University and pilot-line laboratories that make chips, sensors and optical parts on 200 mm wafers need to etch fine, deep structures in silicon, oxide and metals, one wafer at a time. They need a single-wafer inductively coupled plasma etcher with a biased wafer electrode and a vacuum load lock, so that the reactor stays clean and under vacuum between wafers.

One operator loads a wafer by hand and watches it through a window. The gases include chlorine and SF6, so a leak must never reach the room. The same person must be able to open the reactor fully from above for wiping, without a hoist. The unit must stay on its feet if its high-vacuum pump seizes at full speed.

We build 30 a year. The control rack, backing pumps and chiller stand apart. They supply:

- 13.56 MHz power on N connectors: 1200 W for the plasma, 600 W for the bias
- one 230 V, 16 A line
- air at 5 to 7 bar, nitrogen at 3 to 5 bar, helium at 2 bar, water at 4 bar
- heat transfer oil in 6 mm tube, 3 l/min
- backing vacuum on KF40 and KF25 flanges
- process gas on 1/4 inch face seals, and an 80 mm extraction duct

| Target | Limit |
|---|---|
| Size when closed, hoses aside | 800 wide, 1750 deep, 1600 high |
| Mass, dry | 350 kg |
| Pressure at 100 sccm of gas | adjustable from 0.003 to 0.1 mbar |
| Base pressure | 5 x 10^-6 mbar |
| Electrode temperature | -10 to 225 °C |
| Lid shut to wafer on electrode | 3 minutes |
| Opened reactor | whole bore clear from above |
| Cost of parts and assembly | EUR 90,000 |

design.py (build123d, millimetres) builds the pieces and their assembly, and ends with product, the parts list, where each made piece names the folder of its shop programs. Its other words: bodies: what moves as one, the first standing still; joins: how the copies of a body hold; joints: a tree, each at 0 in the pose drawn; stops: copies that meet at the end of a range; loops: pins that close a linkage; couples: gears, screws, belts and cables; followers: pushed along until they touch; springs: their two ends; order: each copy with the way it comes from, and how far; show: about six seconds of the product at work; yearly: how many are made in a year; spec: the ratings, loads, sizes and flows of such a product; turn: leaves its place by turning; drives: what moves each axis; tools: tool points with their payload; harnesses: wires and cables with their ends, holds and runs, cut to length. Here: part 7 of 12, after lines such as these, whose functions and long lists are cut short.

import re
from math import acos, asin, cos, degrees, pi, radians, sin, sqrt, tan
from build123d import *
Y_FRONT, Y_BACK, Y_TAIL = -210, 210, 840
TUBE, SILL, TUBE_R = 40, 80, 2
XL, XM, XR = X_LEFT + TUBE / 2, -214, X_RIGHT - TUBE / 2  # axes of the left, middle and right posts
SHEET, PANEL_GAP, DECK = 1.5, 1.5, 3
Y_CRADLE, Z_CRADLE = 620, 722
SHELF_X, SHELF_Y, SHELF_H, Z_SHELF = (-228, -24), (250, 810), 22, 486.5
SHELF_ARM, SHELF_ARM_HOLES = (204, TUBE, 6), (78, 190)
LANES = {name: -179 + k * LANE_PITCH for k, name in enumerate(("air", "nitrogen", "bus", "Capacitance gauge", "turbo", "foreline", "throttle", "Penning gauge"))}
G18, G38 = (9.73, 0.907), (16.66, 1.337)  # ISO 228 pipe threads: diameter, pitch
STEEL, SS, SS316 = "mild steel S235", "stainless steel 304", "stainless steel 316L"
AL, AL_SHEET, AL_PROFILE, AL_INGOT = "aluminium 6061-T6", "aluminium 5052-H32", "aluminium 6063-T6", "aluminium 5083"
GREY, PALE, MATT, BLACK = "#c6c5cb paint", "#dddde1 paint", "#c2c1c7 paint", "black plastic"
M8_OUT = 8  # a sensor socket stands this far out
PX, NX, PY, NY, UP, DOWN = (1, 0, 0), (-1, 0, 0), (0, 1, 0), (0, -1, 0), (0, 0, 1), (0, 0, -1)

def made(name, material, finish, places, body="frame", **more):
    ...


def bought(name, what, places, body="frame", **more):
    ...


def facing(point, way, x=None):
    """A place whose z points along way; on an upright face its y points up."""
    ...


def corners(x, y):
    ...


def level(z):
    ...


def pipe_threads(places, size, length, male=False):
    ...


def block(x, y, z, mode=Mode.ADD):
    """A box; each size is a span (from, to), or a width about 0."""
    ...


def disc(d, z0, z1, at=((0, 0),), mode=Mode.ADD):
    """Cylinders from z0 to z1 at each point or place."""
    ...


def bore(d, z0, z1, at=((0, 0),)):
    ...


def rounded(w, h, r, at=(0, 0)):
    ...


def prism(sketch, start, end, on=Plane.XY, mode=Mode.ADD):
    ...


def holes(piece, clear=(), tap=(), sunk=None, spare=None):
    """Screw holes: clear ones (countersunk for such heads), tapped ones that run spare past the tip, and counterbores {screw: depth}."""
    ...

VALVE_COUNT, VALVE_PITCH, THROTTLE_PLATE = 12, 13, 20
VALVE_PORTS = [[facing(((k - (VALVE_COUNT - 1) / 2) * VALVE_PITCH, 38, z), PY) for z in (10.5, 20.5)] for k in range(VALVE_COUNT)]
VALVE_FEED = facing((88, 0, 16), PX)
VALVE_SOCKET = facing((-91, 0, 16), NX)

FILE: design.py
def make_valve_terminal():
    with BuildPart() as p:
        block(200, 70, (0, 6))
        block(170, 70, (0, 25))
        with Locations((0, 0, 40)), GridLocations(VALVE_PITCH, 0, VALVE_COUNT, 1):
            Box(VALVE_PITCH - 1, 66, 30)
        for drive in ("pins", "clamp"):  # each of these valves stands on a throttle plate, with a needle for either way
            x = VALVE_PORTS[AIR_DRIVES[drive][3]][0].position.X
            with Locations((x, 0, 40 + THROTTLE_PLATE)):
                Box(VALVE_PITCH - 1, 66, 30)
            disc(6, 0, 10, [facing((x, -33, 25 + k * THROTTLE_PLATE / 4), NY) for k in (1, 3)])
        for hose, ports in ((4, sum(VALVE_PORTS, [])), (6, [VALVE_FEED])):
            disc(hose + 4, -3, 0, ports)
            bore(hose, -12, 0, ports)
        prism(rounded(26, 9, 2), -6, 0, Plane(VALVE_SOCKET))  # D-sub 15
        holes("Valve terminal", clear=["Valve terminal screw"])
    return p.part


# ======================================================================== Media shelf: water, air and nitrogen
# Water, 4 bar: nipple, valve, supply block; source and turbo side by side, 2.5 l/min each; a flow switch for each, return block, nipple.
# Air, 6 bar: regulator, tee; valve terminal and gas box. Nitrogen, 1 bar: regulator, tee; the lock's vent valve, and the turbo's sealing gas valve, which also vents the reactor in ten minutes.
X_SHELF, Y_SHELF, SHELF_W, SHELF_L = sum(SHELF_X) / 2, sum(SHELF_Y) / 2, SHELF_X[1] - SHELF_X[0], SHELF_Y[1] - SHELF_Y[0]
TIE_SLOT, TIE_BRIDGE = (14, 5), 10
WATER_BLOCK, REGULATOR, MEDIA_AXIS, BOWL_D = (32, 50, 30), (26, 90, 30), 15, 22
WATER_FEET, REGULATOR_FEET, BOWL = corners(11, 8)[::3], [(-8, -32), (8, 8)], [(0, 30)]
WATER_MAIN = facing((0, WATER_BLOCK[1] / 2, MEDIA_AXIS), PY)
WATER_BRANCHES = [facing((0, -WATER_BLOCK[1] / 2, MEDIA_AXIS), NY), level(WATER_BLOCK[2]) * Rot(0, 0, 180)]  # source, turbo
WATER_IN, WATER_OUT = (Pos(x, 735, Z_SHELF) for x in (-82, -46))
REGULATORS = [Pos(LANES[name], 755, Z_SHELF) for name in ("air", "nitrogen")]
REGULATOR_IN, REGULATOR_OUT = (facing((0, s * REGULATOR[1] / 2, MEDIA_AXIS), (0, s, 0)) for s in (1, -1))
FITTING_MOUTH, TEE_RUN, TEE_BRANCH = level(16), level(32), facing((0, 19, 13), PY)
PRESSURE_SOCKET, FLOW_SOCKET, FLOW_MOUTH = Pos(0, -30, 62 + M8_OUT), facing((0, 11 + M8_OUT, 28), PY), level(62)
WATER_VALVE_IN, WATER_VALVE_SOCKET = level(40), facing((0, 52 + M8_OUT, 20), PY)
PURGE_MOUTH, PURGE_SOCKET = facing((0, -24, 17), NY), facing((0, -12 - M8_OUT, 45), NY)

made("Shelf arm", STEEL, GREY, [Pos(x, y, Z_SHELF - SHEET - SHELF_ARM[2]) * Rot(0, 0, turn) for x, y, turn in ((-TUBE / 2, Y_CRADLE, 180), (XM, Y_BACK, 90))])
made("Shelf", AL_SHEET, GREY, Pos(X_SHELF, Y_SHELF, Z_SHELF - SHEET))
made("Water block", "brass CW617N", "brass", [WATER_IN, WATER_OUT], threads=pipe_threads([WATER_MAIN], G38, 13) + pipe_threads(WATER_BRANCHES, G18, 9))
bought("Water valve", "solenoid valve G3/8 for water, normally closed, 24 V 5 W", WATER_IN * WATER_MAIN, material="brass", finish="brass", grams=230,
       threads=pipe_threads([Location()], G38, 9, True) + pipe_threads([WATER_VALVE_IN], G38, 11))
